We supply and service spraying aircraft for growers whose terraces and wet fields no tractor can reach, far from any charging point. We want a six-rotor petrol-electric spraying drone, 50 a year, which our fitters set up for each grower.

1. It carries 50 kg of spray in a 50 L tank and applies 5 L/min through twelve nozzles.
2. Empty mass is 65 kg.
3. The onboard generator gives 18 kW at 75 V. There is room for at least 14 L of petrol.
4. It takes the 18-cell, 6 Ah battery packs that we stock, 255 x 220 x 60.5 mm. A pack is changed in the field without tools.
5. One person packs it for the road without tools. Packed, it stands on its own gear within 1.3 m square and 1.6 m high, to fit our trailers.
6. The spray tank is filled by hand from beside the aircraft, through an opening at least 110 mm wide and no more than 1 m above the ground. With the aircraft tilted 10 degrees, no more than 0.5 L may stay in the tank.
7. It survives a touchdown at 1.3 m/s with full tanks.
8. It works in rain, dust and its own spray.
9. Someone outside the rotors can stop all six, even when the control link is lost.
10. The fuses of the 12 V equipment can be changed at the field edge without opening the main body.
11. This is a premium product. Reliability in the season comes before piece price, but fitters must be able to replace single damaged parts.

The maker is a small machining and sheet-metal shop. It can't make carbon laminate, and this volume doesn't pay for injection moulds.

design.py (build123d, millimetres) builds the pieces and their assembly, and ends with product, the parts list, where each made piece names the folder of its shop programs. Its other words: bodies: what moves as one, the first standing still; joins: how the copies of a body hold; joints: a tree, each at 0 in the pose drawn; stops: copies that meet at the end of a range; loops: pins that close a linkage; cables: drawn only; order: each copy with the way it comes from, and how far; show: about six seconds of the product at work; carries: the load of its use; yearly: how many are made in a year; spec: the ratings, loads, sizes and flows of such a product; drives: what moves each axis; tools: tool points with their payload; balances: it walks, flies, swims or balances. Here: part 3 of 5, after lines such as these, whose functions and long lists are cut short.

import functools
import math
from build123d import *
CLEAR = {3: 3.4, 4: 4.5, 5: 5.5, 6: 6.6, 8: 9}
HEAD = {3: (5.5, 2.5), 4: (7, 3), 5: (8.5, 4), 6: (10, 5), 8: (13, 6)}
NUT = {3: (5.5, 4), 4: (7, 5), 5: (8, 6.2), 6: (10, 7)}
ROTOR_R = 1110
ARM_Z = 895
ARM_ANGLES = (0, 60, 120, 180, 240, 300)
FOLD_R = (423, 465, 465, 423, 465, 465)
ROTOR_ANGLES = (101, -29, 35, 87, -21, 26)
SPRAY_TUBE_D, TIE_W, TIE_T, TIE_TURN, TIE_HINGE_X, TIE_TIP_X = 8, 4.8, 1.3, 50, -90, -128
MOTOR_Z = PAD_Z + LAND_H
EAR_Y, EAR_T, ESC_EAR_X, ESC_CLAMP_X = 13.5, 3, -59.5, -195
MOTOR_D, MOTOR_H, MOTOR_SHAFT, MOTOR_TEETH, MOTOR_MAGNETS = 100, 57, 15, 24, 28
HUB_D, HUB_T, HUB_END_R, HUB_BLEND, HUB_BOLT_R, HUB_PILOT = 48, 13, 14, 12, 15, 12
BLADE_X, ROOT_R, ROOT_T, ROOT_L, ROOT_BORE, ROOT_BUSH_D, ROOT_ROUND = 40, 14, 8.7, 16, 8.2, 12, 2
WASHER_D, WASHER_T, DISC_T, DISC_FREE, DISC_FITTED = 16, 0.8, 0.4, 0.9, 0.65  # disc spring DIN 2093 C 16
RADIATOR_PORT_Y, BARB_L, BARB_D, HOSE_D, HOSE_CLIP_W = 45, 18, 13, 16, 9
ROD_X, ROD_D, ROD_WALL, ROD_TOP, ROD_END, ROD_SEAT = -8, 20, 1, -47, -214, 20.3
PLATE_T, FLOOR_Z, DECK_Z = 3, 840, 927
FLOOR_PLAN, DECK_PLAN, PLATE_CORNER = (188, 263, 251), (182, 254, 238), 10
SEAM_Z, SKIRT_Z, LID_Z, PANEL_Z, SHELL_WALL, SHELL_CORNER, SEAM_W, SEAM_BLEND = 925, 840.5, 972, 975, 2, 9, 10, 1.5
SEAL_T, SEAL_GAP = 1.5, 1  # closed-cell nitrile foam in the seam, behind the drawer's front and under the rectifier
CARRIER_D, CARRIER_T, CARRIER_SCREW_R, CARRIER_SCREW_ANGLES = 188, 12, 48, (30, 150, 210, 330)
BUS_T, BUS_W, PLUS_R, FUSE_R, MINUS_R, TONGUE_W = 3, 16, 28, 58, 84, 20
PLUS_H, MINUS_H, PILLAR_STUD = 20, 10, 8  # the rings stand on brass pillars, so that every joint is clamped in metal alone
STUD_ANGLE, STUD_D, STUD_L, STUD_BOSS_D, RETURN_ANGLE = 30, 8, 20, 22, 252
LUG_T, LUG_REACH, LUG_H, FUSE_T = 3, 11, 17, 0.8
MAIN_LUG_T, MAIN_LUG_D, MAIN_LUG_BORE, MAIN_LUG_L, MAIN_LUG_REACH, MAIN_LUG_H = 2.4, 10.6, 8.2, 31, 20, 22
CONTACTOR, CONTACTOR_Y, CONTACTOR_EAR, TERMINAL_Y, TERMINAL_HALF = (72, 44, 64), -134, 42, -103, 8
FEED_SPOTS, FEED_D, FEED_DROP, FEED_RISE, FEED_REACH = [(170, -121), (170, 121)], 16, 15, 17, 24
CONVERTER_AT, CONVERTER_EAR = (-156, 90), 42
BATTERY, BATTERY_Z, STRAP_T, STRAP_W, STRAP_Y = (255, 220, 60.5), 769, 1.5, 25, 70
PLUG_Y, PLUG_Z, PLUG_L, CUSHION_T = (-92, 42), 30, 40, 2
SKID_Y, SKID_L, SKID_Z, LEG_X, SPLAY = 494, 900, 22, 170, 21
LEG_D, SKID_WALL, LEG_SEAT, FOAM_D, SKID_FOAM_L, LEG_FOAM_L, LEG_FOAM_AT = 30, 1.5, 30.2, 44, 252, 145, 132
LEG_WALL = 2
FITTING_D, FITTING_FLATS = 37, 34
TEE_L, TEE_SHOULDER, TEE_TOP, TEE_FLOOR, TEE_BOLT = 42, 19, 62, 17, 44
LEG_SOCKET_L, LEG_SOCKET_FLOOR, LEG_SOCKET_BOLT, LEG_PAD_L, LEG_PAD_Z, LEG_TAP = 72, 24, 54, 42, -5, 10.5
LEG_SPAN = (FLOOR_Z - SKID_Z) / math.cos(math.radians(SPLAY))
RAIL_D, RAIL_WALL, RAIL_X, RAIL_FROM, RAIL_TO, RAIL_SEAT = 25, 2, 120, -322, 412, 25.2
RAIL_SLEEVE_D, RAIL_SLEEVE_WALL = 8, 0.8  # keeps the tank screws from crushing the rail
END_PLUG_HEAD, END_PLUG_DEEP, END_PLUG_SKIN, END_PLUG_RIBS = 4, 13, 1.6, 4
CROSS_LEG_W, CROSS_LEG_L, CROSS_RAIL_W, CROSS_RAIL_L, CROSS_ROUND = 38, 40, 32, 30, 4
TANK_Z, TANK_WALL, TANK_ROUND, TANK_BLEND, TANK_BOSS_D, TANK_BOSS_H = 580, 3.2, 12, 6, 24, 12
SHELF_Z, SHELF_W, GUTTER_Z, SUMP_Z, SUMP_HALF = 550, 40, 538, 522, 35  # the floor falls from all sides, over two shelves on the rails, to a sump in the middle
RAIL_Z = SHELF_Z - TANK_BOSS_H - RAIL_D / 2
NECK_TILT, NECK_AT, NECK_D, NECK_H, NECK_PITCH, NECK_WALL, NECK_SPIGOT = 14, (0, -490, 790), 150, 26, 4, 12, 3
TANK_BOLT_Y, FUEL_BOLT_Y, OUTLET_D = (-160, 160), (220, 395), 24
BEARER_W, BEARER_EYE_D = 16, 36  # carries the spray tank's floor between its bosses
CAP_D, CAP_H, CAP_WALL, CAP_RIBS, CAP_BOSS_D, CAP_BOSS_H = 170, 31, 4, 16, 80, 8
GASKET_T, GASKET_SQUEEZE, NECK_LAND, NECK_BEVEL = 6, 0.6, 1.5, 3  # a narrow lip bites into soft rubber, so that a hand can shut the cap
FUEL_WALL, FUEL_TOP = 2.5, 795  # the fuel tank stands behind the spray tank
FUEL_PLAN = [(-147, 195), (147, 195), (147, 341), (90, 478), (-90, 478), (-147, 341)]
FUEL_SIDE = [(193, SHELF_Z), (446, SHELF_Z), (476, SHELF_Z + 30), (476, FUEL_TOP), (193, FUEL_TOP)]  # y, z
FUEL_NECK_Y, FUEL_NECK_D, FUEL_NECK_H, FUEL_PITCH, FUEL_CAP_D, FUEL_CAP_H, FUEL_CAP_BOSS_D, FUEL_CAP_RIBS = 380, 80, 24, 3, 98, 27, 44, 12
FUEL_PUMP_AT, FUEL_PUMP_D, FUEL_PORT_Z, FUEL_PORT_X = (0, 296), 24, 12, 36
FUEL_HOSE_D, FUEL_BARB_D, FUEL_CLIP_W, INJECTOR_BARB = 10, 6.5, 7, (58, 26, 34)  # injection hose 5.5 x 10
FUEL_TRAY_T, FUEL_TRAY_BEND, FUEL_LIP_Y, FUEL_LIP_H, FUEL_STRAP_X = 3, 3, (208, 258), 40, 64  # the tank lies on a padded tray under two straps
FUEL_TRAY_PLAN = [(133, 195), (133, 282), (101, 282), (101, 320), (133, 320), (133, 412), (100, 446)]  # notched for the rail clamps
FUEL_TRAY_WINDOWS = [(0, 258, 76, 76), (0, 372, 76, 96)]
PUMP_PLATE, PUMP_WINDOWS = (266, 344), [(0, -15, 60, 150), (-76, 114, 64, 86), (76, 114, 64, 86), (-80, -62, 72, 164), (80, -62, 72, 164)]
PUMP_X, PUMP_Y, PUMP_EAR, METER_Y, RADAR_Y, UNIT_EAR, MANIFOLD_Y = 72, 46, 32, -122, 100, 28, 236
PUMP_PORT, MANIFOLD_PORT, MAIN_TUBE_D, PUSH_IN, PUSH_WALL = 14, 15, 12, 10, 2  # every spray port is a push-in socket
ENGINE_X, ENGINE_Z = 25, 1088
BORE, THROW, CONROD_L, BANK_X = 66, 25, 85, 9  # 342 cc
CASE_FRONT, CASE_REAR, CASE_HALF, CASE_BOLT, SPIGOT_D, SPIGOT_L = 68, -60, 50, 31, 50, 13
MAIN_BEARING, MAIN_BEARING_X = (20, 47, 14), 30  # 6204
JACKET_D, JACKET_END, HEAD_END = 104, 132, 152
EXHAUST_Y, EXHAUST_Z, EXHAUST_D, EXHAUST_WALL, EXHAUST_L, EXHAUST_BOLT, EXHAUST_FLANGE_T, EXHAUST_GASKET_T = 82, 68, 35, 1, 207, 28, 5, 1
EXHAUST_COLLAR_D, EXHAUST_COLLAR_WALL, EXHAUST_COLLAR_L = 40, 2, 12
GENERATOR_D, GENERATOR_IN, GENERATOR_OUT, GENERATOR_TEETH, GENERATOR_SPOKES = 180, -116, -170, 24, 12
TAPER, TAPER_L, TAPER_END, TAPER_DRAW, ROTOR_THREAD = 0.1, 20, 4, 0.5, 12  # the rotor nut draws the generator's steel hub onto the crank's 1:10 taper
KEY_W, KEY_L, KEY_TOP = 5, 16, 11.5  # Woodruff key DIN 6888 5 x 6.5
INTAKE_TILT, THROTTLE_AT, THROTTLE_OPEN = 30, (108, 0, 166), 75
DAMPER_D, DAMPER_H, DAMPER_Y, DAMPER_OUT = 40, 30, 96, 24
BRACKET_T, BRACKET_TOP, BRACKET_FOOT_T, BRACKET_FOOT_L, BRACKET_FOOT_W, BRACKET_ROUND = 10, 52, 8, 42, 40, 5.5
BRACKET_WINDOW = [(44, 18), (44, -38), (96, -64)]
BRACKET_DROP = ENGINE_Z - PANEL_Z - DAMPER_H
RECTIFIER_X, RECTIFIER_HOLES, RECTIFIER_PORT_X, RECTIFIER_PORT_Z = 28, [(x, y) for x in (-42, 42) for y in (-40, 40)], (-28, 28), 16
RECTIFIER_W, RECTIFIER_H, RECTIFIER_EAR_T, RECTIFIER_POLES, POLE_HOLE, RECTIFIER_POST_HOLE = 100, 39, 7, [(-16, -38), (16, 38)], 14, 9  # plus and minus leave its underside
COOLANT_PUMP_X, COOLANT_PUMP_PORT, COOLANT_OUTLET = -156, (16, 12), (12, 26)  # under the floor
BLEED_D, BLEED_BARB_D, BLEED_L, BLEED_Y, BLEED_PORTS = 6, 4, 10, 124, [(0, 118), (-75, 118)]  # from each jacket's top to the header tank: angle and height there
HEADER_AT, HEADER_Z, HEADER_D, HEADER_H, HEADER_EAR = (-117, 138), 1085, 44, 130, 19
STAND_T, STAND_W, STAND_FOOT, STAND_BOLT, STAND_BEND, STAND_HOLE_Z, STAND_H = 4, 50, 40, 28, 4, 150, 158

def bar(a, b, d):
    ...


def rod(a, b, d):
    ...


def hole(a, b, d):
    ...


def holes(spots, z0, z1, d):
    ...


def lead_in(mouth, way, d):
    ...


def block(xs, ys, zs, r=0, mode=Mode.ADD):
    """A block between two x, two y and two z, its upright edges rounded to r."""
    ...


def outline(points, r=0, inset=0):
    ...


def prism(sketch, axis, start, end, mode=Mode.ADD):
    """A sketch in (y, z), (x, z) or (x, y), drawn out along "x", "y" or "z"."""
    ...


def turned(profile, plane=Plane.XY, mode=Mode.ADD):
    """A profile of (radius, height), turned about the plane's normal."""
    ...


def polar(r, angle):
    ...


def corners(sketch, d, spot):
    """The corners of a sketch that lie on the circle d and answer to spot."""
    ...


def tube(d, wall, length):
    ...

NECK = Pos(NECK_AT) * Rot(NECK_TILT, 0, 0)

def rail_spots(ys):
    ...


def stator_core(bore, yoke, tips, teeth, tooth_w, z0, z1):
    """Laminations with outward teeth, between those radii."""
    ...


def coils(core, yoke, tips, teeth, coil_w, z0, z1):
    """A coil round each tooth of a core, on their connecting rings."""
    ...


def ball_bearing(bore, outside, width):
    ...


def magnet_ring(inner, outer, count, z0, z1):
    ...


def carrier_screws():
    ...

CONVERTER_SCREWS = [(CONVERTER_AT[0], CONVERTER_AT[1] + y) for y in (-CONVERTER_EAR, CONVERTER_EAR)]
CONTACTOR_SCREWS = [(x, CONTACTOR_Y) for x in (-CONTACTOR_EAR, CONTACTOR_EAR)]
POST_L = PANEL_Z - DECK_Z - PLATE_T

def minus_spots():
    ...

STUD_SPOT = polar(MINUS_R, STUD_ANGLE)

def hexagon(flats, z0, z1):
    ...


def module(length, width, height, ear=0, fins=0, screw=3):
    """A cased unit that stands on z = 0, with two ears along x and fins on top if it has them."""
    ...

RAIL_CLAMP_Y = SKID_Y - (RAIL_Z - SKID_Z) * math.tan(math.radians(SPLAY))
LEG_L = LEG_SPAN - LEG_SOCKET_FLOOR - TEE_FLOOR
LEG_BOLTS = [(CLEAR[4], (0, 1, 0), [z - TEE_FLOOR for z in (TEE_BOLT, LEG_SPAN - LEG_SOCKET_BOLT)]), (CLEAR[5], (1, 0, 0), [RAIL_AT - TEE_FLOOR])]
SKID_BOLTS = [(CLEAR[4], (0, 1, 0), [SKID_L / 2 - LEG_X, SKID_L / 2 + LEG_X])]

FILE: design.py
RAIL_BOLTS = [(CLEAR[5], (1, 0, 0), [y - RAIL_FROM for y in (-RAIL_CLAMP_Y, RAIL_CLAMP_Y)]), (RAIL_SLEEVE_D + 0.2, (0, 1, 0), [y - RAIL_FROM for y in TANK_BOLT_Y + FUEL_BOLT_Y])]
CLAMP_HEAD, CLAMP_NUT = CROSS_LEG_W / 2, LEG_X - RAIL_X + CROSS_RAIL_W / 2  # the seats of that bolt, from the leg's axis


def drilled_tube(d, wall, length, bolts):
    with BuildPart() as part:
        tube(d, wall, length)
        add([bar((-x * d, -y * d, z), (x * d, y * d, z), size) for size, (x, y, _), places in bolts for z in places], mode=Mode.SUBTRACT)
    return part.part


def make_leg():
    return drilled_tube(LEG_D, LEG_WALL, LEG_L, LEG_BOLTS)


def make_skid():
    return drilled_tube(LEG_D, SKID_WALL, SKID_L, SKID_BOLTS)


def make_tank_rail():
    return drilled_tube(RAIL_D, RAIL_WALL, RAIL_TO - RAIL_FROM, RAIL_BOLTS)


def foam_sleeve(length):
    with BuildPart() as sleeve:
        tube(FOAM_D, (FOAM_D - LEG_D) / 2, length)
    return sleeve.part


def make_skid_sleeve():
    return foam_sleeve(SKID_FOAM_L)


def make_leg_sleeve():
    return foam_sleeve(LEG_FOAM_L)


def end_plug(d, wall):
    """The tube ends on z = 0; the ribs are drawn as its bore bends them."""
    bore, sleeve = d / 2 - wall, d / 2 - wall - 1.2
    ribs = [corner for k in range(END_PLUG_RIBS, 0, -1) for z in [-2.8 * k] for corner in ((sleeve, z), (bore, z), (bore, z + 0.9), (sleeve, z + 0.9))]
    with BuildPart() as plug:
        turned([(0, 0), (sleeve - END_PLUG_SKIN, 0), (sleeve - END_PLUG_SKIN, -END_PLUG_DEEP), (sleeve, -END_PLUG_DEEP), *ribs, (sleeve, 0), (d / 2, 0), (d / 2, END_PLUG_HEAD), (0, END_PLUG_HEAD)])
        fillet(plug.faces().sort_by(Axis.Z)[-1].edges(), END_PLUG_SKIN)
    return plug.part


def make_skid_plug():
    return end_plug(LEG_D, SKID_WALL)


def make_rail_plug():
    return end_plug(RAIL_D, RAIL_WALL)


def make_rail_sleeve():
    with BuildPart() as sleeve:
        tube(RAIL_SLEEVE_D, RAIL_SLEEVE_WALL, RAIL_D)
    return sleeve.part


def rail_clamp(hand):
    """About the leg's axis at the rails' height; the rail passes on the side -hand along x. It ties the legs together and carries the tanks"""
    leg, x = Plane(Rot(SPLAY, 0, 0)), -hand * (LEG_X - RAIL_X)
    with BuildPart() as clamp:
        with BuildSketch(Plane.YZ):
            RectangleRounded(CROSS_LEG_W, CROSS_LEG_L, CROSS_ROUND, rotation=SPLAY)
        extrude(amount=CLAMP_HEAD, both=True)
        with BuildSketch(Plane.YZ):
            RectangleRounded(CROSS_RAIL_L, CROSS_RAIL_W, CROSS_ROUND)
        extrude(amount=-hand * CLAMP_NUT)
        hole(leg.z_dir * -CROSS_LEG_L, leg.z_dir * CROSS_LEG_L, LEG_SEAT)
        hole((x, -CROSS_RAIL_L, 0), (x, CROSS_RAIL_L, 0), RAIL_SEAT)
        hole((hand * CLAMP_HEAD, 0, 0), (-hand * CLAMP_NUT, 0, 0), CLEAR[5])
        lead_in(leg.z_dir * CROSS_LEG_L / 2, -leg.z_dir, LEG_SEAT)
        lead_in((x, -CROSS_RAIL_L / 2, 0), (0, 1, 0), RAIL_SEAT)
    return clamp.part


def make_right_rail_clamp():
    return rail_clamp(1)


def make_left_rail_clamp():
    return rail_clamp(-1)


# Spray and fuel fittings
def make_tank_boss():
    with BuildPart() as boss:
        turned([(3, 0), (TANK_BOSS_D / 2 - 2, 0), (TANK_BOSS_D / 2, TANK_BOSS_H), (0, TANK_BOSS_H), (0, TANK_BOSS_H - 1), (3, TANK_BOSS_H - 1)])
    return boss.part


def make_tank_bearer():
    span = TANK_BOLT_Y[1] - TANK_BOLT_Y[0]
    with BuildPart() as bearer:
        with BuildSketch():
            Rectangle(BEARER_W, span)
            with Locations((0, -span / 2), (0, span / 2)):
                Circle(BEARER_EYE_D / 2)
                Circle(TANK_BOSS_D / 2 + 0.3, mode=Mode.SUBTRACT)
        extrude(amount=TANK_BOSS_H)
    return bearer.part


PUMP_PLATE_Z = RAIL_Z - RAIL_D / 2 - PLATE_T
PORT_DROP = 16  # the pumps' ports lie this far under their plate


def push_in(root, mouth, d):
    """A socket for a spray tube of that diameter."""
    rod(root, mouth, d + 2 * PUSH_WALL)
    hole(mouth, Vector(mouth) + (Vector(root) - Vector(mouth)).normalized() * PUSH_IN, d + 0.1)


OUTLET_MOUTH = -42


def make_tank_outlet():
    port = PUMP_PLATE_Z - PORT_DROP - SUMP_Z
    with BuildPart() as outlet:
        turned([(0, port - 30), (20, port - 30), (23, port - 26), (23, port + 12), (18, port + 16), (18, -5), (25, -4), (25, 0), (OUTLET_D / 2 - 0.2, 0), (OUTLET_D / 2 - 0.2, TANK_WALL),
                (9, TANK_WALL), (9, port - 24), (0, port - 24)])
        push_in((0, -12, port), (0, OUTLET_MOUTH, port), MAIN_TUBE_D)
        hole((0, 0, port), (0, OUTLET_MOUTH, port), 9)
    return outlet.part


def make_fuel_pump():
    reach, top = FUEL_TOP - SHELF_Z - FUEL_WALL - 4, FUEL_PORT_Z + 5
    with BuildPart() as pump:
        turned([(0, -reach), (10, -reach), (10, 70 - reach), (4, 74 - reach), (4, -8), (FUEL_PUMP_D / 2 - 0.2, -6), (FUEL_PUMP_D / 2 - 0.2, 0), (22, 0), (22, 4), (14, 5), (14, top), (0, top)])
        rod((0, 0, FUEL_PORT_Z), (FUEL_PORT_X, 0, FUEL_PORT_Z), FUEL_BARB_D)
    return pump.part


def fuel_tray_plan():
    with BuildSketch(mode=Mode.PRIVATE) as plan:
        add(outline(FUEL_TRAY_PLAN + [(-x, y) for x, y in FUEL_TRAY_PLAN[::-1]], CROSS_ROUND))
        for x, y, length, width in FUEL_TRAY_WINDOWS:
            with Locations((x, y)):
                RectangleRounded(length, width, PLATE_CORNER, mode=Mode.SUBTRACT)
    return plan.sketch


FUEL_LIP_X = FUEL_PLAN[1][0] + 0.5


def make_fuel_tray():
    """From the top of the rails."""
    outer = FUEL_LIP_X + FUEL_TRAY_T
    with BuildPart() as tray:
        prism(fuel_tray_plan(), "z", 0, FUEL_TRAY_T)
        for side in (-1, 1):
            with BuildSketch(mode=Mode.PRIVATE) as lip:
                add(outline([(side * x, z) for x, z in ((RAIL_X, 0), (outer, 0), (outer, FUEL_LIP_H), (FUEL_LIP_X, FUEL_LIP_H), (FUEL_LIP_X, FUEL_TRAY_T), (RAIL_X, FUEL_TRAY_T))]))
                for x, z, r in ((outer, 0, FUEL_TRAY_BEND + FUEL_TRAY_T), (FUEL_LIP_X, FUEL_TRAY_T, FUEL_TRAY_BEND)):
                    fillet([v for v in lip.vertices() if abs(v.X - side * x) + abs(v.Y - z) < 0.01], r)
            prism(lip.sketch, "y", *FUEL_LIP_Y)
        holes(rail_spots(FUEL_BOLT_Y), 0, FUEL_TRAY_T, CLEAR[6])
    return tray.part


FUEL_PAD_T = 10  # the straps draw the tank 1 mm into it


def make_fuel_pad():
    with BuildPart() as pad:
        prism(fuel_tray_plan(), "z", 0, FUEL_PAD_T)
        with BuildSketch():
            with Locations(*[(math.copysign(FUEL_TRAY_PLAN[0][0], x), y) for x, y in rail_spots(FUEL_BOLT_Y)]):
                SlotCenterToCenter(2 * (FUEL_TRAY_PLAN[0][0] - RAIL_X), HEAD[6][0] + 4)
        extrude(amount=FUEL_PAD_T, mode=Mode.SUBTRACT)
    return pad.part

def make_fuel_strap():
    """Round the tank and its tray."""
    back, under = FUEL_PLAN[0][1], SHELF_Z - TANK_BOSS_H
    with BuildPart() as strap:
        with BuildSketch(mode=Mode.PRIVATE) as inside:
            add(outline([(back, under), (FUEL_SIDE[1][0], under), *FUEL_SIDE[2:4], (back, FUEL_TOP)]))
            fillet([v for v in inside.vertices() if v.Y > under + 1], TANK_ROUND)
        with BuildSketch(mode=Mode.PRIVATE) as outside:
            add(inside.sketch)
            offset(amount=STRAP_T)
        prism(outside.sketch, "x", -STRAP_W / 2, STRAP_W / 2)
        prism(inside.sketch, "x", -STRAP_W, STRAP_W, Mode.SUBTRACT)
    return strap.part


PUMP_BOLTS = [(side * PUMP_X + x, PUMP_Y) for side in (-1, 1) for x in (-PUMP_EAR, PUMP_EAR)]
SENSOR_SCREWS = [(x, y) for x in (-UNIT_EAR, UNIT_EAR) for y in (METER_Y, RADAR_Y)]


def make_pump_plate():
    with BuildPart() as plate:
        with BuildSketch():
            RectangleRounded(*PUMP_PLATE, PLATE_CORNER)
            for x, y, length, width in PUMP_WINDOWS:
                with Locations((x, y)):
                    RectangleRounded(length, width, PLATE_CORNER, mode=Mode.SUBTRACT)
        extrude(amount=PLATE_T)
        holes(rail_spots(TANK_BOLT_Y), 0, PLATE_T, CLEAR[6])
        holes(PUMP_BOLTS, 0, PLATE_T, CLEAR[4])
        holes(SENSOR_SCREWS, 0, PLATE_T, 3)
    return plate.part


def make_spray_pump():
    """It stands on z = 0, its head toward +y: the inlet on the head's end, the outlet beside it."""
    with BuildPart() as pump:
        block((-PUMP_EAR - 6, PUMP_EAR + 6), (-12, 12), (0, EAR_T), 4)
        block((-20, 20), (-20, 20), (0, 14))
        rod((0, -62, 28), (0, 15, 28), 48)
        prism(outline([(-28, 1), (28, 1), (28, 55), (-28, 55)], 9), "y", 14, 52)
        for x in (-PUMP_PORT, PUMP_PORT):
            push_in((x, 50, PORT_DROP), (x, 68, PORT_DROP), MAIN_TUBE_D)
        holes([(-PUMP_EAR, 0), (PUMP_EAR, 0)], 0, EAR_T, CLEAR[4])
    return pump.part


def ported(length, width, height, ports):
    """A block on two ears with sockets (x, side along y, height, tube)."""
    case = module(length, width, height, UNIT_EAR)
    with BuildPart() as unit:
        add(case)
        for x, side, z, d in ports:
            push_in((x, 0, z), (x, side * (width / 2 + PUSH_IN), z), d)
    return unit.part


def make_flow_meter():
    return ported(48, 30, 26, [(x, -1, PORT_DROP, MAIN_TUBE_D) for x in (-MANIFOLD_PORT, 0, MANIFOLD_PORT)])


def make_manifold():
    return ported(48, 20, 19, [(0, 1, 9, MAIN_TUBE_D), *((x * MANIFOLD_PORT, side, 9, SPRAY_TUBE_D) for x, side in ((-1, 1), (1, 1), (1, -1)))])


def make_coolant_pump():
    """It stands on z = 0, its ears and its two inlets along x, its outlet toward -y."""
    case, (y, z) = module(44, 48, 40, UNIT_EAR), COOLANT_PUMP_PORT
    with BuildPart() as pump:
        add(case)
        rod((-22 - BARB_L, y, z), (22 + BARB_L, y, z), BARB_D)
        rod((COOLANT_OUTLET[0], 0, COOLANT_OUTLET[1]), (COOLANT_OUTLET[0], -24 - BARB_L, COOLANT_OUTLET[1]), BARB_D)
    return pump.part


# Power unit, about the middle of the crankshaft
ALONG_X, ALONG_Y = Plane((0, 0, 0), x_dir=(0, 1, 0), z_dir=(1, 0, 0)), Plane((0, 0, 0), x_dir=(1, 0, 0), z_dir=(0, 1, 0))
CASE_BOLTS = [(y, z) for y in (-CASE_BOLT, CASE_BOLT) for z in (-CASE_BOLT, CASE_BOLT)]
THROTTLE = Pos(THROTTLE_AT) * Rot(0, 90 - INTAKE_TILT, 0)  # z runs out through the filter
THROTTLE_L, THROTTLE_D, THROTTLE_BORE, REED_TOP, INTAKE_X = 64, 46, 34, 88, 30
PICKUP, PROBE_Y, PROBE_Z, BOSS_X = (44, -24), 142, -60, 44
PISTON_Y = math.sqrt(CONROD_L**2 - THROW**2)  # the crank stands with its pins above and below


def square(half, r):
    return outline([(-half, -half), (half, -half), (half, half), (-half, half)], r)


def make_crankcase():
    bore, outside, width = MAIN_BEARING
    with BuildPart() as case:
        prism(square(CASE_HALF, 12), "x", CASE_REAR, CASE_FRONT)
        for side in (-1, 1):
            prism(Pos(-side * BANK_X, 0) * square(46, 12), "y", *sorted((side * 30, side * CASE_HALF)))
        rod((CASE_REAR - SPIGOT_L, 0, 0), (CASE_FRONT + SPIGOT_L, 0, 0), SPIGOT_D - 0.06)
        block((INTAKE_X - 36, INTAKE_X + 28), (-34, 34), (CASE_HALF - 1, REED_TOP), 8)  # reed valve
        block((INTAKE_X - 42, INTAKE_X + 34), (-40, 40), (CASE_HALF + 12, CASE_HALF + 20), 8)
        add([bar((INTAKE_X - 4 + x, y, CASE_HALF + 20), (INTAKE_X - 4 + x, y, CASE_HALF + 25), 8) for x in (-33, 33) for y in (-34, 34)])
        rod((*PICKUP, 1 - CASE_HALF), (*PICKUP, -CASE_HALF - 8), 14)  # crank pickup
        hole((-28, 0, 0), (28, 0, 0), 84)
        hole((-MAIN_BEARING_X - width, 0, 0), (MAIN_BEARING_X + width, 0, 0), outside)
        hole((CASE_REAR - SPIGOT_L, 0, 0), (CASE_FRONT + SPIGOT_L, 0, 0), bore + 0.2)
        hole((INTAKE_X, 0, REED_TOP), (INTAKE_X, 0, CASE_HALF + 4), THROTTLE_BORE)
        hole((INTAKE_X - 14, 0, CASE_HALF + 12), (INTAKE_X - 14, 0, 30), 22)
        for side in (-1, 1):
            hole((-side * BANK_X, side * 24, 0), (-side * BANK_X, side * CASE_HALF, 0), BORE)
        add([bar((x, y, z), (x + way * 14, y, z), 6) for x, way in ((CASE_REAR, 1), (CASE_FRONT, -1)) for y, z in CASE_BOLTS], mode=Mode.SUBTRACT)
    return case.part


COOLANT_PORT_Y, TOP_PORT, LOW_PORT = 116, (-50, 44), (92, -62)  # where the barbs end: (x, z) and (y, z)
TEE_Y, TEE_END, TEE_X = 36, 4, -32  # the left cylinder's low port goes on to the coolant inlet of both


def exhaust_flange_outline():
    with BuildSketch(mode=Mode.PRIVATE) as plan:
        Circle(EXHAUST_D / 2 + 6)
        SlotCenterToCenter(2 * EXHAUST_BOLT, 17)
        fillet(corners(plan, EXHAUST_D + 12, lambda v: abs(abs(v.Y) - 8.5) < 0.01), 5)
    return plan.sketch


def cylinder(side):
    """About its own axis, on the side (1 or -1) of y."""
    r, crown, low_end = JACKET_D / 2, CONROD_L + THROW + 23, TEE_END if side > 0 else LOW_PORT[0]
    with BuildPart() as barrel:
        prism(square(46, 12), "y", CASE_HALF, CASE_HALF + 8)
        turned([(0, CASE_HALF + 7), (r - 8, CASE_HALF + 7), (r - 3, 74), (r, 92), (r, JACKET_END - 1), (r - 1, JACKET_END), (r, JACKET_END + 1), (r, HEAD_END - 10), (r - 3, HEAD_END - 4),
                (r - 10, HEAD_END), (18, HEAD_END + 2), (14, HEAD_END - 2), (0, HEAD_END - 2)], ALONG_Y)
        add([bar((x, HEAD_END - 6, z), (x, HEAD_END + 5, z), 10) for x, z in (polar(39, 45 + 90 * k) for k in range(4))])  # head nuts
        rod((0, EXHAUST_Y, 20), (0, EXHAUST_Y, EXHAUST_Z - 1), EXHAUST_D + 9)
        prism(Pos(0, EXHAUST_Y) * exhaust_flange_outline(), "z", EXHAUST_Z - 10, EXHAUST_Z)
        rod((-10, COOLANT_PORT_Y, TOP_PORT[1]), (TOP_PORT[0], COOLANT_PORT_Y, TOP_PORT[1]), BARB_D)
        rod((0, COOLANT_PORT_Y, -40), (0, COOLANT_PORT_Y, LOW_PORT[1] - 8), 16)
        rod((0, COOLANT_PORT_Y, LOW_PORT[1]), (0, low_end, LOW_PORT[1]), BARB_D)
        rod((0, BLEED_Y, r - 2), (0, BLEED_Y, r + BLEED_L), BLEED_BARB_D)
        rod((0, EXHAUST_Y, EXHAUST_Z - 22), (BOSS_X, EXHAUST_Y, EXHAUST_Z - 22), 22)  # cover of the exhaust valve
        hole((BOSS_X - 4, EXHAUST_Y, EXHAUST_Z - 22), (BOSS_X, EXHAUST_Y, EXHAUST_Z - 22), 8)
        if side > 0:
            rod((0, TEE_Y, LOW_PORT[1]), (TEE_X, TEE_Y, LOW_PORT[1]), BARB_D)
            hole((0, TEE_Y, LOW_PORT[1]), (TEE_X, TEE_Y, LOW_PORT[1]), 10)
        else:
            rod((0, PROBE_Y, 4 - r), (0, PROBE_Y, PROBE_Z), 9)  # coolant temperature probe
        turned([(BORE / 2 + 5, 106), (r - 5, 106), (r - 5, JACKET_END + 6), (BORE / 2 + 5, JACKET_END + 6)], ALONG_Y, Mode.SUBTRACT)  # water jacket
        turned([(0, CASE_HALF), (BORE / 2, CASE_HALF), (BORE / 2, crown), (20, crown + 1), (12, crown + 8), (7, crown + 9), (7, HEAD_END), (0, HEAD_END)], ALONG_Y, Mode.SUBTRACT)
        hole((0, EXHAUST_Y, 0), (0, EXHAUST_Y, EXHAUST_Z), EXHAUST_D - 2 * EXHAUST_WALL)
        hole((-14, COOLANT_PORT_Y, TOP_PORT[1]), (TOP_PORT[0], COOLANT_PORT_Y, TOP_PORT[1]), 8)
        hole((0, COOLANT_PORT_Y, -42), (0, COOLANT_PORT_Y, LOW_PORT[1] - 5), 9)
        hole((0, COOLANT_PORT_Y, LOW_PORT[1]), (0, low_end, LOW_PORT[1]), 8)
        hole((0, BLEED_Y, r - 8), (0, BLEED_Y, r + BLEED_L), 2)
        holes([(x, EXHAUST_Y) for x in (-EXHAUST_BOLT, EXHAUST_BOLT)], EXHAUST_Z - 10, EXHAUST_Z, 5)
        if side < 0:
            mirror(about=Plane.XZ, mode=Mode.REPLACE)
    return barrel.part


def make_left_cylinder():
    return cylinder(1)


def make_right_cylinder():
    return cylinder(-1)


def make_spark_plug():
    with BuildPart() as plug:
        turned([(0, -8), (7, -8), (7, 0), (10, 0), (10, 8), (7, 9), (7, 14), (9, 15), (9, 38), (6, 41), (0, 41)])
    return plug.part


JOURNAL_D = MAIN_BEARING[0] - 0.04


def taper_r(along):
    """So far from the taper's large end."""
    return (JOURNAL_D - TAPER * along) / 2


def make_crankshaft():
    small = GENERATOR_OUT + TAPER_END
    large, middle = small + TAPER_L, small + TAPER_L / 2
    with BuildPart() as crank:
        turned([(0, small), (taper_r(TAPER_L), small), (taper_r(0), large), (taper_r(0), -14), (0, -14)], ALONG_X)
        rod((14, 0, 0), (CASE_FRONT + 36, 0, 0), JOURNAL_D)
        rod((GENERATOR_OUT - 13, 0, 0), (small, 0, 0), ROTOR_THREAD)
        block((middle - KEY_L / 2, middle + KEY_L / 2), (-KEY_W / 2, KEY_W / 2), (0, KEY_TOP))
        add([bar((a, 0, 0), (b, 0, 0), 74) for a, b in ((-26, -14), (-4, 4), (14, 26))])
        add([bar((-side * 4, 0, side * THROW), (-side * 14, 0, side * THROW), 18) for side in (-1, 1)])
    return crank.part


def make_connecting_rod():
    """From its big end along +y."""
    with BuildPart() as conrod:
        with BuildSketch(Plane.YZ.offset(-4.8)):
            add(outline([(0, -8), (CONROD_L, -6), (CONROD_L, 6), (0, 8)]))
            for y, outside, eye in ((0, 28, 18.04), (CONROD_L, 23, 16.04)):
                with Locations((y, 0)):
                    Circle(outside / 2)
                    Circle(eye / 2, mode=Mode.SUBTRACT)
        extrude(amount=9.6)
    return conrod.part


def make_piston():
    """About its pin, the crown toward +y."""
    r = BORE / 2 - 0.04
    with BuildPart() as piston:
        turned([(r - 3, -18), (r, -18), (r, 14), (r - 2, 14), (r - 2, 15.5), (r, 15.5), (r, 20), (0, 22), (0, 16), (r - 6, 13), (r - 3, 0)], ALONG_Y)
        rod((3 - r, 0, 0), (r - 3, 0, 0), 16)
        add([bar((side * 5, 0, 0), (side * (r - 3), 0, 0), 22) for side in (-1, 1)])
    return piston.part


def make_main_bearing():
    return ball_bearing(*MAIN_BEARING)


def make_intake_elbow():
    end = (THROTTLE * Pos(0, 0, -THROTTLE_L / 2)).position
    knee = end.Z - (end.X - INTAKE_X) * math.tan(math.radians(INTAKE_TILT))
    with BuildPart() as elbow:
        with BuildLine() as path:
            FilletPolyline((INTAKE_X, 0, REED_TOP), (INTAKE_X, 0, knee), end, radius=40)
        with BuildSketch(Plane((INTAKE_X, 0, REED_TOP))):
            Circle(THROTTLE_D / 2 + 2)
            Circle(THROTTLE_BORE / 2, mode=Mode.SUBTRACT)
        sweep(path=path.wire())
    return elbow.part


def make_throttle_body():
    r, end = THROTTLE_D / 2, THROTTLE_L / 2
    with BuildPart() as body:
        turned([(0, -end), (r + 6, -end), (r + 6, 7 - end), (r, 7 - end), (r, end - 10), (r + 3, end - 10), (r + 3, end), (0, end)])
        block((-18, 18), (-30, 30), (-15, 15), 5)
        block((-40, -10), (-17, 17), (-22, 16), 5)  # air sensor
        block((10, 44), (-15, 15), (-20, 20), 5)  # injector
        rod((36, 0, 10), (58, 0, 34), 15)
        rod((58, -20, 34), (58, 10, 34), 10)
        rod((58, 0, 34), INJECTOR_BARB, FUEL_BARB_D)
        add([bar((x, y, 7 - end), (x, y, 11 - end), 7) for x, y in (polar(r + 2, 45 + 90 * k) for k in range(4))])  # flange screws
        add([bar((x, y, z), (x + math.copysign(2.5, x), y, z), 5.5) for x in (-40, 44) for y in (-9, 9) for z in (-14, 4)])  # cover screws
        hole((0, 0, -end), (0, 0, end), THROTTLE_BORE)
        hole((0, -30, 0), (0, 30, 0), 6.06)
    return body.part


def make_throttle_servo():
    with BuildPart() as servo:
        prism(outline([(-10, -30), (10, -30), (10, 10), (-10, 10)], 2), "y", 30, 66)
        hole((0, 30, 0), (0, 38, 0), 6.06)
    return servo.part


def make_throttle_valve():
    with BuildPart() as valve:
        Cylinder(THROTTLE_BORE / 2 - 0.15, 1.2)
        rod((0, -31, 0), (0, 37.5, 0), 6)
        turned([(0, -38), (6, -38), (6, -36), (17, -36), (17, -35), (15, -33.5), (17, -32), (17, -30.3), (0, -30.3)], ALONG_Y)
    return valve.part


def make_filter_boot():
    with BuildPart() as boot:
        turned([(THROTTLE_BORE / 2, 0), (28, 0), (28, 7), (40, 9), (41, 17), (THROTTLE_BORE / 2, 17)])
    return boot.part


def make_filter_gauze():
    pleats = lambda r: outline([polar(r - 4 * (k % 2), k * 360 / 56) for k in range(56)])
    with BuildPart() as gauze:
        loft([Plane.XY.offset(17) * pleats(39.5), Plane.XY.offset(70) * pleats(28.5)], ruled=True)
        turned([(0, 17), (33, 17), (22, 70), (0, 70)], mode=Mode.SUBTRACT)
    return gauze.part


def make_filter_lid():
    with BuildPart() as lid:
        turned([(0, 70), (30, 70), (29.5, 75), (27, 77), (23, 77), (22, 75.5), (0, 75.5)])
    return lid.part


COIL_CAP_Y, COIL_CAP_Z = 32, 68


def make_ignition_coil():
    with BuildPart() as coil:
        block((CASE_FRONT, CASE_FRONT + 26), (-20, 20), (57, 108), 4)
        block((INTAKE_X + 28, CASE_FRONT + 1), (-14, 14), (CASE_HALF + 22, REED_TOP))
        rod((CASE_FRONT + 13, -COIL_CAP_Y, COIL_CAP_Z), (CASE_FRONT + 13, COIL_CAP_Y, COIL_CAP_Z), 16)  # the caps of its two leads
    return coil.part


def make_starter():
    """From the face of the front bracket, along z."""
    with BuildPart() as starter:
        prism(square(CASE_BOLT + 7, 7), "z", 0, 6)
        turned([(0, 5), (34, 5), (34, 26), (37, 27), (37, 42), (35, 44), (22, 44), (21, 40), (11, 40), (10, 46), (6, 46), (5, 42), (0, 42)])
        holes(CASE_BOLTS, 0, 6, CLEAR[6])
        holes([polar(28, 90 * k) for k in range(4)], 40, 44, 5)
        hole((0, 0, 0), (0, 0, SPIGOT_L - BRACKET_T + 0.5), SPIGOT_D)
        hole((0, 0, 0), (0, 0, 28), MAIN_BEARING[0] + 0.2)
    return starter.part


# The generator runs along z, from the face of the rear bracket
GENERATOR_FACE = CASE_REAR - BRACKET_T
DRUM_IN, DRUM_OUT = GENERATOR_FACE - GENERATOR_IN, GENERATOR_FACE - GENERATOR_OUT


def make_generator_carrier():
    with BuildPart() as carrier:
        turned([(SPIGOT_D / 2, 0), (53, 0), (53, DRUM_OUT - 16), (50, DRUM_OUT - 16), (50, 6), (SPIGOT_D / 2, 6)])
        holes(CASE_BOLTS, 0, 6, CLEAR[6])
        with Locations((0, 0, 26)):
            with PolarLocations(52, 8):
                Box(14, 28, 32, mode=Mode.SUBTRACT)
    return carrier.part


@functools.cache
def make_generator_stator():
    with BuildPart() as stator:
        stator_core(53, 61, GENERATOR_D / 2 - 9, GENERATOR_TEETH, 9, DRUM_IN + 11, DRUM_OUT - 17)
    return stator.part


def make_generator_winding():
    core = make_generator_stator()
    with BuildPart() as winding:
        coils(core, 61, GENERATOR_D / 2 - 9, GENERATOR_TEETH, 15, DRUM_IN + 5, DRUM_OUT - 11)
    return winding.part


def make_generator_rotor():
    r, mouth, deep, eye = GENERATOR_D / 2, DRUM_OUT - TAPER_END - TAPER_L, TAPER_L + TAPER_DRAW, ROTOR_THREAD / 2 + 0.5
    bore = [(eye, DRUM_OUT), (eye, mouth + deep), (taper_r(deep), mouth + deep), (taper_r(0), mouth)]
    with BuildPart() as rotor:
        turned([*bore, (18, mouth), (18, DRUM_OUT - 6), (r - 4, DRUM_OUT - 8), (r - 4, DRUM_IN + 3), (r - 20, DRUM_IN + 3), (r - 20, DRUM_IN), (r, DRUM_IN), (r, DRUM_IN + 9), (r - 2, DRUM_IN + 9),
                (r - 2, DRUM_OUT - 16), (r, DRUM_OUT - 16), (r, DRUM_OUT - 12), (r - 2, DRUM_OUT - 12), (r - 2, DRUM_OUT - 4), (r, DRUM_OUT - 4), (r, DRUM_OUT)])
        ties = [polar(r - 5, 360 * k / GENERATOR_SPOKES) for k in range(GENERATOR_SPOKES)]
        add([bar((x, y, a), (x, y, b), 7) for x, y in ties for a, b in ((DRUM_IN - 4, DRUM_IN), (DRUM_OUT - 8, DRUM_OUT + 3))])  # tie bolts
        with BuildSketch(Plane.XY.offset(DRUM_OUT - 9)):
            with PolarLocations(0, GENERATOR_SPOKES, 180 / GENERATOR_SPOKES):
                add(outline([(30, -4.5), (r - 11, -17), (r - 11, 17), (30, 4.5)], 3))
        extrude(amount=9, mode=Mode.SUBTRACT)
        block((-KEY_W / 2 - 0.02, KEY_W / 2 + 0.02), (0, KEY_TOP + 0.3), (mouth, DRUM_OUT), mode=Mode.SUBTRACT)
    return rotor.part


def make_generator_magnets():
    with BuildPart() as magnets:
        magnet_ring(GENERATOR_D / 2 - 8.2, GENERATOR_D / 2 - 4, 28, DRUM_IN + 11, DRUM_OUT - 17)
    return magnets.part


def make_rotor_nut():
    with BuildPart() as nut:
        hexagon(18, 0, 10.8)
        hole((0, 0, 0), (0, 0, 10.8), 12)
    return nut.part


def make_engine_bracket():
    """From its face on the crankcase, along +x."""
    inner, outer, sole = DAMPER_Y - BRACKET_FOOT_W / 2, DAMPER_Y + BRACKET_FOOT_W / 2, -BRACKET_DROP
    right = [(0, -46), (40, -46), (inner, sole + BRACKET_FOOT_T + 4), (inner, sole), (outer, sole), (outer, sole + BRACKET_FOOT_T + 4), (42, 40), (26, BRACKET_TOP), (0, BRACKET_TOP)]
    with BuildPart() as bracket:
        with BuildSketch(Plane.YZ) as frame:
            add(outline(right[1:-1] + [(-y, z) for y, z in right[-2:0:-1]]))
            fillet([v for v in frame.vertices() if v.Y > sole + BRACKET_FOOT_T + 5], 12)
            fillet([v for v in frame.vertices() if abs(abs(v.X) - inner) < 0.01 and v.Y > sole + 1], BRACKET_ROUND)
            for side in (-1, 1):
                add(outline([(side * y, z) for y, z in BRACKET_WINDOW], BRACKET_ROUND), mode=Mode.SUBTRACT)
        extrude(amount=BRACKET_T)
        for side in (-1, 1):
            block((0, BRACKET_FOOT_L), (side * inner, side * outer), (sole, sole + BRACKET_FOOT_T))
        hole((0, 0, 0), (BRACKET_T, 0, 0), SPIGOT_D)
        lead_in((BRACKET_T, 0, 0), (-1, 0, 0), SPIGOT_D)
        add([bar((0, y, z), (BRACKET_T, y, z), CLEAR[6]) for y, z in CASE_BOLTS], mode=Mode.SUBTRACT)
        holes([(DAMPER_OUT, -DAMPER_Y), (DAMPER_OUT, DAMPER_Y)], sole, sole + BRACKET_FOOT_T, CLEAR[8])
    return bracket.part


def make_damper():
    r = DAMPER_D / 2
    with BuildPart() as damper:
        turned([(0, -23), (3, -23), (4, -22), (4, 0), (r, 0), (r, 3), (r - 1.5, DAMPER_H / 2), (r, DAMPER_H - 3), (r, DAMPER_H), (4, DAMPER_H), (4, DAMPER_H - 9), (0, DAMPER_H - 9)])
    return damper.part


def make_exhaust_pipe():
    with BuildPart() as pipe:
        tube(EXHAUST_D, EXHAUST_WALL, EXHAUST_L)
    return pipe.part


def make_exhaust_collar():
    with BuildPart() as collar:
        tube(EXHAUST_COLLAR_D, EXHAUST_COLLAR_WALL, EXHAUST_COLLAR_L)
    return collar.part


def exhaust_plate(thickness):
    with BuildPart() as plate:
        prism(exhaust_flange_outline(), "z", 0, thickness)
        hole((0, 0, 0), (0, 0, thickness), EXHAUST_D - 2 * EXHAUST_WALL - 1)
        holes([(-EXHAUST_BOLT, 0), (EXHAUST_BOLT, 0)], 0, thickness, CLEAR[5])
    return plate.part


def make_exhaust_flange():
    return exhaust_plate(EXHAUST_FLANGE_T)


def make_exhaust_gasket():
    return exhaust_plate(EXHAUST_GASKET_T)


def make_rectifier():
    """From its four feet, which stand on posts of the deck: the lid carries nothing of it."""
    half, case = RECTIFIER_W / 2, module(RECTIFIER_W, RECTIFIER_W, RECTIFIER_H - SEAL_GAP)
    with BuildPart() as unit:
        add(Pos(0, 0, SEAL_GAP) * case)
        for x, y in RECTIFIER_HOLES:
            rod((x, y, 0), (x, y, SEAL_GAP), RECTIFIER_POST_HOLE - 1)
            block((x - math.copysign(6, x), 2 * x), (y - math.copysign(6, y), 2 * y), (RECTIFIER_EAR_T, RECTIFIER_H), 4, Mode.SUBTRACT)
        add([bar((x, -half - BARB_L, RECTIFIER_PORT_Z), (x, 0, RECTIFIER_PORT_Z), BARB_D) for x in RECTIFIER_PORT_X])
        holes(RECTIFIER_HOLES, 0, RECTIFIER_EAR_T, CLEAR[4])
    return unit.part


def make_rectifier_seal():
    half = RECTIFIER_W / 2
    with BuildPart() as seal:
        block((-half, half), (-half, half), (0, SEAL_T), 4)
        holes(RECTIFIER_HOLES, 0, SEAL_T, RECTIFIER_POST_HOLE)
        holes(RECTIFIER_POLES, 0, SEAL_T, POLE_HOLE)
    return seal.part


def make_rectifier_post():
    with BuildPart() as post:
        hexagon(NUT[4][0], 0, POST_L)
        add([bar((0, 0, a), (0, 0, b), 4) for a, b in ((0, 10), (POST_L - 10, POST_L))], mode=Mode.SUBTRACT)
    return post.part


HEADER_EAR_Z, HEADER_PORT_Z = PANEL_Z + STAND_HOLE_Z - HEADER_Z, 24


def make_header_tank():
    r = HEADER_D / 2
    with BuildPart() as tank:
        turned([(0, -BARB_L), (BARB_D / 2, -BARB_L), (BARB_D / 2, 0), (r - 4, 0), (r, 4), (r, HEADER_H), (0, HEADER_H)])
        block((-STAND_W / 2, STAND_W / 2), (10 - r, -r), (HEADER_EAR_Z - 8, HEADER_EAR_Z + 8))
        rod((0, 0, HEADER_PORT_Z), (-r - BARB_L, 0, HEADER_PORT_Z), BARB_D)
        add([bar((0, 0, z), (*polar(r + BLEED_L, angle), z), BLEED_BARB_D) for angle, z in BLEED_PORTS])
        turned([(0, -BARB_L), (4, -BARB_L), (4, 3), (r - 3, 5), (r - 3, HEADER_H), (0, HEADER_H)], mode=Mode.SUBTRACT)
        add([bar((x, 10 - r, HEADER_EAR_Z), (x, -r, HEADER_EAR_Z), 4) for x in (-HEADER_EAR, HEADER_EAR)], mode=Mode.SUBTRACT)
    return tank.part


def make_header_cap():
    r = HEADER_D / 2
    with BuildPart() as cap:
        turned([(0, 0), (r - 1, 0), (r - 1, 10), (r + 4, 11), (r + 4, 15), (r, 18), (0, 19)])
    return cap.part


def make_header_stand():
    """About the foot of its inner face; the foot lies toward -y."""
    with BuildPart() as stand:
        with BuildSketch(Plane.YZ) as section:
            add(outline([(-STAND_FOOT, 0), (STAND_T, 0), (STAND_T, STAND_H), (0, STAND_H), (0, STAND_T), (-STAND_FOOT, STAND_T)]))
            for y, z, r in ((STAND_T, 0, STAND_BEND + STAND_T), (0, STAND_T, STAND_BEND)):
                fillet([v for v in section.vertices() if abs(v.X - y) + abs(v.Y - z) < 0.01], r)
        extrude(amount=STAND_W / 2, both=True)
        holes([(0, -STAND_BOLT)], 0, STAND_T, CLEAR[8])
        add([bar((x, 0, STAND_HOLE_Z), (x, STAND_T, STAND_HOLE_Z), CLEAR[4]) for x in (-HEADER_EAR, HEADER_EAR)], mode=Mode.SUBTRACT)
    return stand.part


# Standard parts
def make_screw(d, length):
    across, key = HEAD[d]
    with BuildPart() as screw:
        turned([(0, -length), (0.38 * d, -length), (d / 2, 0.12 * d - length), (d / 2, 0), (across / 2, 0), (across / 2, 0.9 * d), (0.45 * across, d), (0, d)])
        with BuildSketch(Plane.XY.offset(d)):
            RegularPolygon(key / 2, 6, major_radius=False)
        extrude(amount=-0.55 * d, mode=Mode.SUBTRACT)
    return screw.part


def make_lock_nut(d):
    flats, height = NUT[d]
    with BuildPart() as nut:
        with BuildSketch():
            RegularPolygon(flats / 2, 6, major_radius=False)
        extrude(amount=0.62 * height)
        rod((0, 0, 0), (0, 0, height), 0.94 * flats)
        hole((0, 0, 0), (0, 0, height), d)
    return nut.part


# Where each copy stands, which body carries it, and the order in which it goes in
PLACES, JOINS, ORDER = {}, [], []
UP, DOWN, OUT, IN, LEFT = (0, 0, 1), (0, 0, -1), (1, 0, 0), (-1, 0, 0), (0, 1, 0)
TO_X, TO_BACK, TO_Y, TO_NEAR, OVER = Rot(0, 90, 0), Rot(0, -90, 0), Rot(-90, 0, 0), Rot(90, 0, 0), Rot(180, 0, 0)  # each turns z that way
GROUND = [(Location(), "frame")]


def at(frames, *spots):
    """Each spot in each frame; a frame is a place and the body that carries it."""
    return [(place * spot, body) for place, body in frames for spot in spots]


def on(frames, body, first=1):
    return [(place, f"{body} {k}") for k, (place, _) in enumerate(frames, first)]


def heading(place, way):
    return [round(v, 5) + 0.0 for v in (place * Pos(way)).position - place.position]


def stand(piece, frames):
    copies = PLACES.setdefault(piece, [])
    copies += frames
    return [f"{piece}-{k + 1}" for k in range(len(copies) - len(frames), len(copies))]


def fit(steps, piece, frames, way=UP, travel=20, singly=False, **more):
    """Stands copies, and brings them in from way (in their own coordinates); those that come the same way share a step."""
    names, ways = stand(piece, frames), {}
    for name, (place, _) in zip(names, frames):
        ways.setdefault((singly and name, *heading(place, way)), []).append(name)
    steps += [{"put": some, "from": direction, "travel": travel, **more} for (_, *direction), some in ways.items()]
    return names


def unit(steps, frames, way, travel, *parts):
    """A bought unit in each frame, put in one step; a part is (piece, its frames in all the units)."""
    names = [stand(piece, some) for piece, some in parts]
    for k, (place, _) in enumerate(frames):
        steps.append({"put": [n for some in names for n in some[k * len(some) // len(frames):(k + 1) * len(some) // len(frames)]], "from": heading(place, way), "travel": travel})


def screws(steps, d, length, frames):
    """Those without a lock nut go in with medium threadlocker."""
    return fit(steps, f"Screw M{d}x{length}", frames, UP, length + 2)


def bolts(steps, d, length, frames, grip, singly=False):
    screws(steps, d, length, frames)
    fit(steps, f"Lock nut M{d}", at(frames, Pos(0, 0, -grip) * OVER), UP, length - grip + 2, singly)


def aside(steps, name, group, way, travel):
    steps += [{"group": name, "steps": group}, {"put": [f"@{name}"], "from": list(way), "travel": travel}]


def join(kind, these, those):
    """Each of these to its own one of those."""
    JOINS.extend([a, those[k * len(those) // len(these)], kind] for k, a in enumerate(these))


def flat(spots, z, turn=Location()):
    return [Pos(x, y, z) * turn for x, y in spots]


def hose_clips(steps, holder, frames):
    """Each frame stands on the end of a barb, z outward."""
    join("clamp", fit(steps, "Hose clip", at(frames, Pos(0, 0, -HOSE_CLIP_W)), UP, HOSE_CLIP_W + 2), holder)


def fuel_clip(steps, holder, frames):
    join("clamp", fit(steps, "Fuel clip", at(frames, Pos(0, 0, -FUEL_CLIP_W)), UP, FUEL_CLIP_W + 2), holder)


ARMS = [(Pos(0, 0, ARM_Z) * Rot(0, 0, angle), "frame") for angle in ARM_ANGLES]
HINGES = [(place * Pos(r, 0, 0), body) for (place, body), r in zip(ARMS, FOLD_R)]
FOLDS = on(HINGES, "arm")
SPANS = on(ARMS, "arm")
TIPS = at(SPANS, Pos(ROTOR_R, 0, 0))
MOTORS = at(TIPS, Pos(0, 0, MOTOR_Z))
BELLS = on([(place * Rot(0, 0, parked - angle), body) for (place, body), parked, angle in zip(MOTORS, ROTOR_ANGLES, ARM_ANGLES)], "rotor")
HUBS = at(BELLS, Pos(0, 0, MOTOR_H))
PIVOTS = at(HUBS, *[Rot(0, 0, a) * Pos(BLADE_X, 0, HUB_T) for a in (0, 180)])
ROOTS = on(at(PIVOTS, Pos(0, 0, WASHER_T + ROOT_T / 2)), "blade")
SPRAY_BARS = [(Pos((place * Pos(ROD_X, 0, 0)).position) * Rot(0, 0, 180 * (place.position.X < 0)), body) for place, body in TIPS]  # every fork stands across the line of flight
SIDES = at(GROUND, Location(), Rot(0, 0, 180))
FEET = at(SIDES, *[Pos(x, SKID_Y, SKID_Z) * Rot(SPLAY, 0, 0) for x in (LEG_X, -LEG_X)])
ENGINE = at(GROUND, Pos(ENGINE_X, 0, ENGINE_Z))
CRANK = [(ENGINE[0][0], "crank")]


def vented_cap(steps, piece, seal, mouth):
    group, seat = [], at(mouth, Pos(0, 0, GASKET_T - GASKET_SQUEEZE))
    cap = fit(group, piece, seat)
    join("snap", fit(group, "Breather", at(seat, Pos(0, 0, CAP_BOSS_H)), DOWN, 40), cap)
    fit(group, seal, at(seat, Pos(0, 0, -GASKET_T)), DOWN, 40)
    aside(steps, piece.lower(), group, heading(mouth[0][0], UP), 35)

def cradle_and_tanks(steps):
    rails = at(GROUND, *[Pos(x, RAIL_FROM, RAIL_Z) * TO_Y for x in (-RAIL_X, RAIL_X)])
    tubes = fit(steps, "Tank rail", rails)
    for piece, hand in (("Right rail clamp", 1), ("Left rail clamp", -1)):
        fit(steps, piece, at(SIDES, Pos(hand * LEG_X, RAIL_CLAMP_Y, RAIL_Z)), LEFT, 130)
    join("press", fit(steps, "Rail plug", at(rails, OVER, Pos(0, 0, RAIL_TO - RAIL_FROM))), tubes)
    fit(steps, "Rail sleeve", at(GROUND, *flat(rail_spots(TANK_BOLT_Y + FUEL_BOLT_Y), RAIL_Z - RAIL_D / 2)), UP, 30)
    spray, fuel, pumps = [], [], []
    tank = fit(spray, "Spray tank", GROUND)
    join("weld", fit(spray, "Tank boss", at(GROUND, *flat(rail_spots(TANK_BOLT_Y), SHELF_Z - TANK_BOSS_H)), DOWN), tank)  # spin-welded
    join("weld", fit(spray, "Tank outlet", at(GROUND, Pos(0, 0, SUMP_Z)), DOWN), tank)
    join("weld", fit(spray, "Filler neck", at(GROUND, NECK)), tank)  # hot plate
    vented_cap(spray, "Tank cap", "Cap gasket", at(GROUND, NECK * Pos(0, 0, NECK_H)))
    fit(spray, "Tank bearer", at(GROUND, *flat(rail_spots([0]), SHELF_Z - TANK_BOSS_H)), DOWN)
    aside(steps, "spray tank", spray, UP, 110)
    bed = at(GROUND, Pos(0, 0, SHELF_Z - TANK_BOSS_H))
    tray = fit(steps, "Fuel tray", bed, UP, 290)
    bolts(steps, 6, 40, at(bed, *flat(rail_spots(FUEL_BOLT_Y), FUEL_TRAY_T)), FUEL_TRAY_T + RAIL_D)
    join("glue", fit(steps, "Fuel pad", at(bed, Pos(0, 0, FUEL_TRAY_T)), UP, 290), tray)
    tank = fit(fuel, "Fuel tank", GROUND)
    join("weld", pump := fit(fuel, "Fuel pump", at(GROUND, Pos(*FUEL_PUMP_AT, FUEL_TOP)), UP, 250), tank)
    fuel_clip(fuel, pump, at(GROUND, Pos(*FUEL_PUMP_AT, FUEL_TOP) * Pos(FUEL_PORT_X, 0, FUEL_PORT_Z) * TO_X * Rot(0, 0, 180)))
    join("weld", fit(fuel, "Fuel neck", at(GROUND, Pos(0, FUEL_NECK_Y, FUEL_TOP))), tank)
    vented_cap(fuel, "Fuel cap", "Fuel gasket", at(GROUND, Pos(0, FUEL_NECK_Y, FUEL_TOP + FUEL_NECK_H)))
    aside(steps, "fuel tank", fuel, UP, 280)
    straps = fit(steps, "Fuel strap", at(GROUND, Pos(-FUEL_STRAP_X, 0, 0), Pos(FUEL_STRAP_X, 0, 0)), in_place="tied")
    join("tie", straps, tray)
    join("tie", straps, tank)
    fit(pumps, "Pump plate", at(GROUND, Pos(0, 0, PUMP_PLATE_Z)))
    fit(pumps, "Spray pump", at(GROUND, *flat([(-PUMP_X, PUMP_Y), (PUMP_X, PUMP_Y)], PUMP_PLATE_Z, OVER)))
    fit(pumps, "Flow meter", at(GROUND, Pos(0, METER_Y, PUMP_PLATE_Z) * OVER))
    fit(pumps, "Height radar", at(GROUND, Pos(0, RADAR_Y, PUMP_PLATE_Z) * OVER))
    bolts(pumps, 4, 12, at(GROUND, *flat(PUMP_BOLTS, PUMP_PLATE_Z - EAR_T, OVER)), EAR_T + PLATE_T)
    screws(pumps, 3, 6, at(GROUND, *flat(SENSOR_SCREWS, PUMP_PLATE_Z - EAR_T, OVER)))
    aside(steps, "pumps", pumps, DOWN, 70)
    screws(steps, 6, 35, at(GROUND, *flat(rail_spots(TANK_BOLT_Y), PUMP_PLATE_Z, OVER)))


def landing_gear(steps):
    across = lambda z: Pos(0, FITTING_FLATS / 2, z) * TO_Y
    for k, foot in enumerate(FEET, 1):
        leg = []
        fit(leg, "Leg socket", at([foot], Pos(0, 0, LEG_SPAN)))
        fit(leg, "Leg", at([foot], Pos(0, 0, TEE_FLOOR)), DOWN, 55)
        bolts(leg, 4, 40, at([foot], across(LEG_SPAN - LEG_SOCKET_BOLT)), FITTING_FLATS)
        aside(steps, f"leg {k}", leg, heading(foot[0], UP), LEG_SPAN)
    bolts(steps, 5, 100, at(SIDES, *[Pos(hand * (LEG_X + CLAMP_HEAD), RAIL_CLAMP_Y, RAIL_Z) * Rot(0, hand * 90, 0) for hand in (1, -1)]), CLAMP_HEAD + CLAMP_NUT)
    front = [k for k, (place, _) in enumerate(FEET) if place.position.X > 0]
    join("glue", fit(steps, "Leg sleeve", at([FEET[k] for k in front], Pos(0, 0, LEG_FOAM_AT)), DOWN, LEG_FOAM_AT + LEG_FOAM_L), [f"Leg-{k + 1}" for k in front])
    fit(steps, "Skid tee", FEET, DOWN, 50)
    middles = at(FEET[::2], Pos(-LEG_X, 0, 0))
    skids = fit(steps, "Skid", at(middles, TO_X * Pos(0, 0, -SKID_L / 2)), UP, SKID_L)
    bolts(steps, 4, 40, at(FEET, across(0), across(TEE_BOLT)), FITTING_FLATS)
    ends = at(middles, TO_X * Pos(0, 0, SKID_L / 2), TO_BACK * Pos(0, 0, SKID_L / 2))
    join("glue", fit(steps, "Skid sleeve", at(ends, Pos(0, 0, -SKID_FOAM_L)), UP, SKID_FOAM_L + 5), skids)
    join("press", fit(steps, "Skid plug", ends), skids)


FLOOR_TOP, DECK_TOP = FLOOR_Z + PLATE_T, DECK_Z + PLATE_T
PLUS_Z, MINUS_Z = FLOOR_TOP + CARRIER_T + PLUS_H, FLOOR_TOP + CARRIER_T + MINUS_H
FEEDS = at(GROUND, *flat(FEED_SPOTS, FLOOR_Z))
FEED_HEADS = [(place * Pos(0, 0, PLATE_T) * Rot(0, 0, turn), body) for (place, body), turn in zip(FEEDS, (160, 220))]
BATTERY_LUG = (Pos(*STUD_SPOT, MINUS_Z + BUS_T) * Rot(0, 0, 40), "frame")
RECTIFIER_LUG = (Pos(*STUD_SPOT, MINUS_Z + BUS_T + MAIN_LUG_T) * Rot(0, 0, 180), "frame")
RETURN_LUG = (Rot(0, 0, RETURN_ANGLE) * Pos(MINUS_R, 0, MINUS_Z + BUS_T) * Rot(0, 0, 180), "frame")
COOLANT_PUMP = (Pos(COOLANT_PUMP_X, 0, FLOOR_Z) * Rot(0, 0, 90) * OVER, "frame")
BAY = at(GROUND, Pos(0, 0, BATTERY_Z))
CELLS = at(BAY, Pos(0, 0, CUSHION_T))


def bus(steps):
    spokes = at(GROUND, *[Rot(0, 0, a) for a in ARM_ANGLES])
    fit(steps, "Bus carrier", at(GROUND, Pos(0, 0, FLOOR_TOP)), UP, 90)
    bolts(steps, 4, 25, at(GROUND, *flat(carrier_screws(), FLOOR_Z, OVER)), PLATE_T + CARRIER_T)
    fit(steps, "Contactor", at(GROUND, Pos(0, CONTACTOR_Y, FLOOR_TOP)), UP, 90)
    screws(steps, 3, 6, at(GROUND, *flat(CONTACTOR_SCREWS, FLOOR_TOP + EAR_T)))
    fit(steps, "Minus pillar", at(GROUND, *flat(minus_spots(), MINUS_Z - MINUS_H)))
    fit(steps, "Plus pillar", at(spokes, *[Pos(r, 0, PLUS_Z - PLUS_H) for r in (PLUS_R, FUSE_R)]))
    group = []
    ring = fit(group, "Minus ring", at(GROUND, Pos(0, 0, MINUS_Z)))
    join("press", fit(group, "Bus stud", at(GROUND, Pos(*STUD_SPOT, MINUS_Z)), DOWN, 25), ring)
    aside(steps, "minus ring", group, UP, 65)
    fit(steps, "Plus ring", at(GROUND, Pos(0, 0, PLUS_Z)), UP, 55)
    minus = at(spokes, Pos(MINUS_R, 0, MINUS_Z + BUS_T) * Rot(0, 0, -90)) + [RETURN_LUG]
    fit(steps, "Cable lug", at(spokes, Pos(FUSE_R, 0, PLUS_Z)) + minus, UP, 60)
    fit(steps, "Arm fuse", at(spokes, Pos(PLUS_R, 0, PLUS_Z + BUS_T)), UP, 50)
    fit(steps, "Terminal screw", at(spokes, *[Pos(r, 0, PLUS_Z + BUS_T + FUSE_T) for r in (PLUS_R, FUSE_R)]) + at(minus, Pos(0, 0, LUG_T)))
    fit(steps, "Contactor screw", at(GROUND, Pos(0, TERMINAL_Y, PLUS_Z + BUS_T)))
    fit(steps, "Battery lug", [BATTERY_LUG], UP, 25)
    fit(steps, "Rectifier lug", [RECTIFIER_LUG], UP, 25)
    fit(steps, "Terminal nut", at([RECTIFIER_LUG], Pos(0, 0, MAIN_LUG_T)))
    fit(steps, "Feed-through", FEEDS, DOWN)
    fit(steps, "Feed-through head", FEED_HEADS)
    fit(steps, "Converter", at(GROUND, Pos(*CONVERTER_AT, FLOOR_TOP) * Rot(0, 0, 90)), UP, 90)
    screws(steps, 3, 6, at(GROUND, *flat(CONVERTER_SCREWS, FLOOR_TOP + EAR_T)))
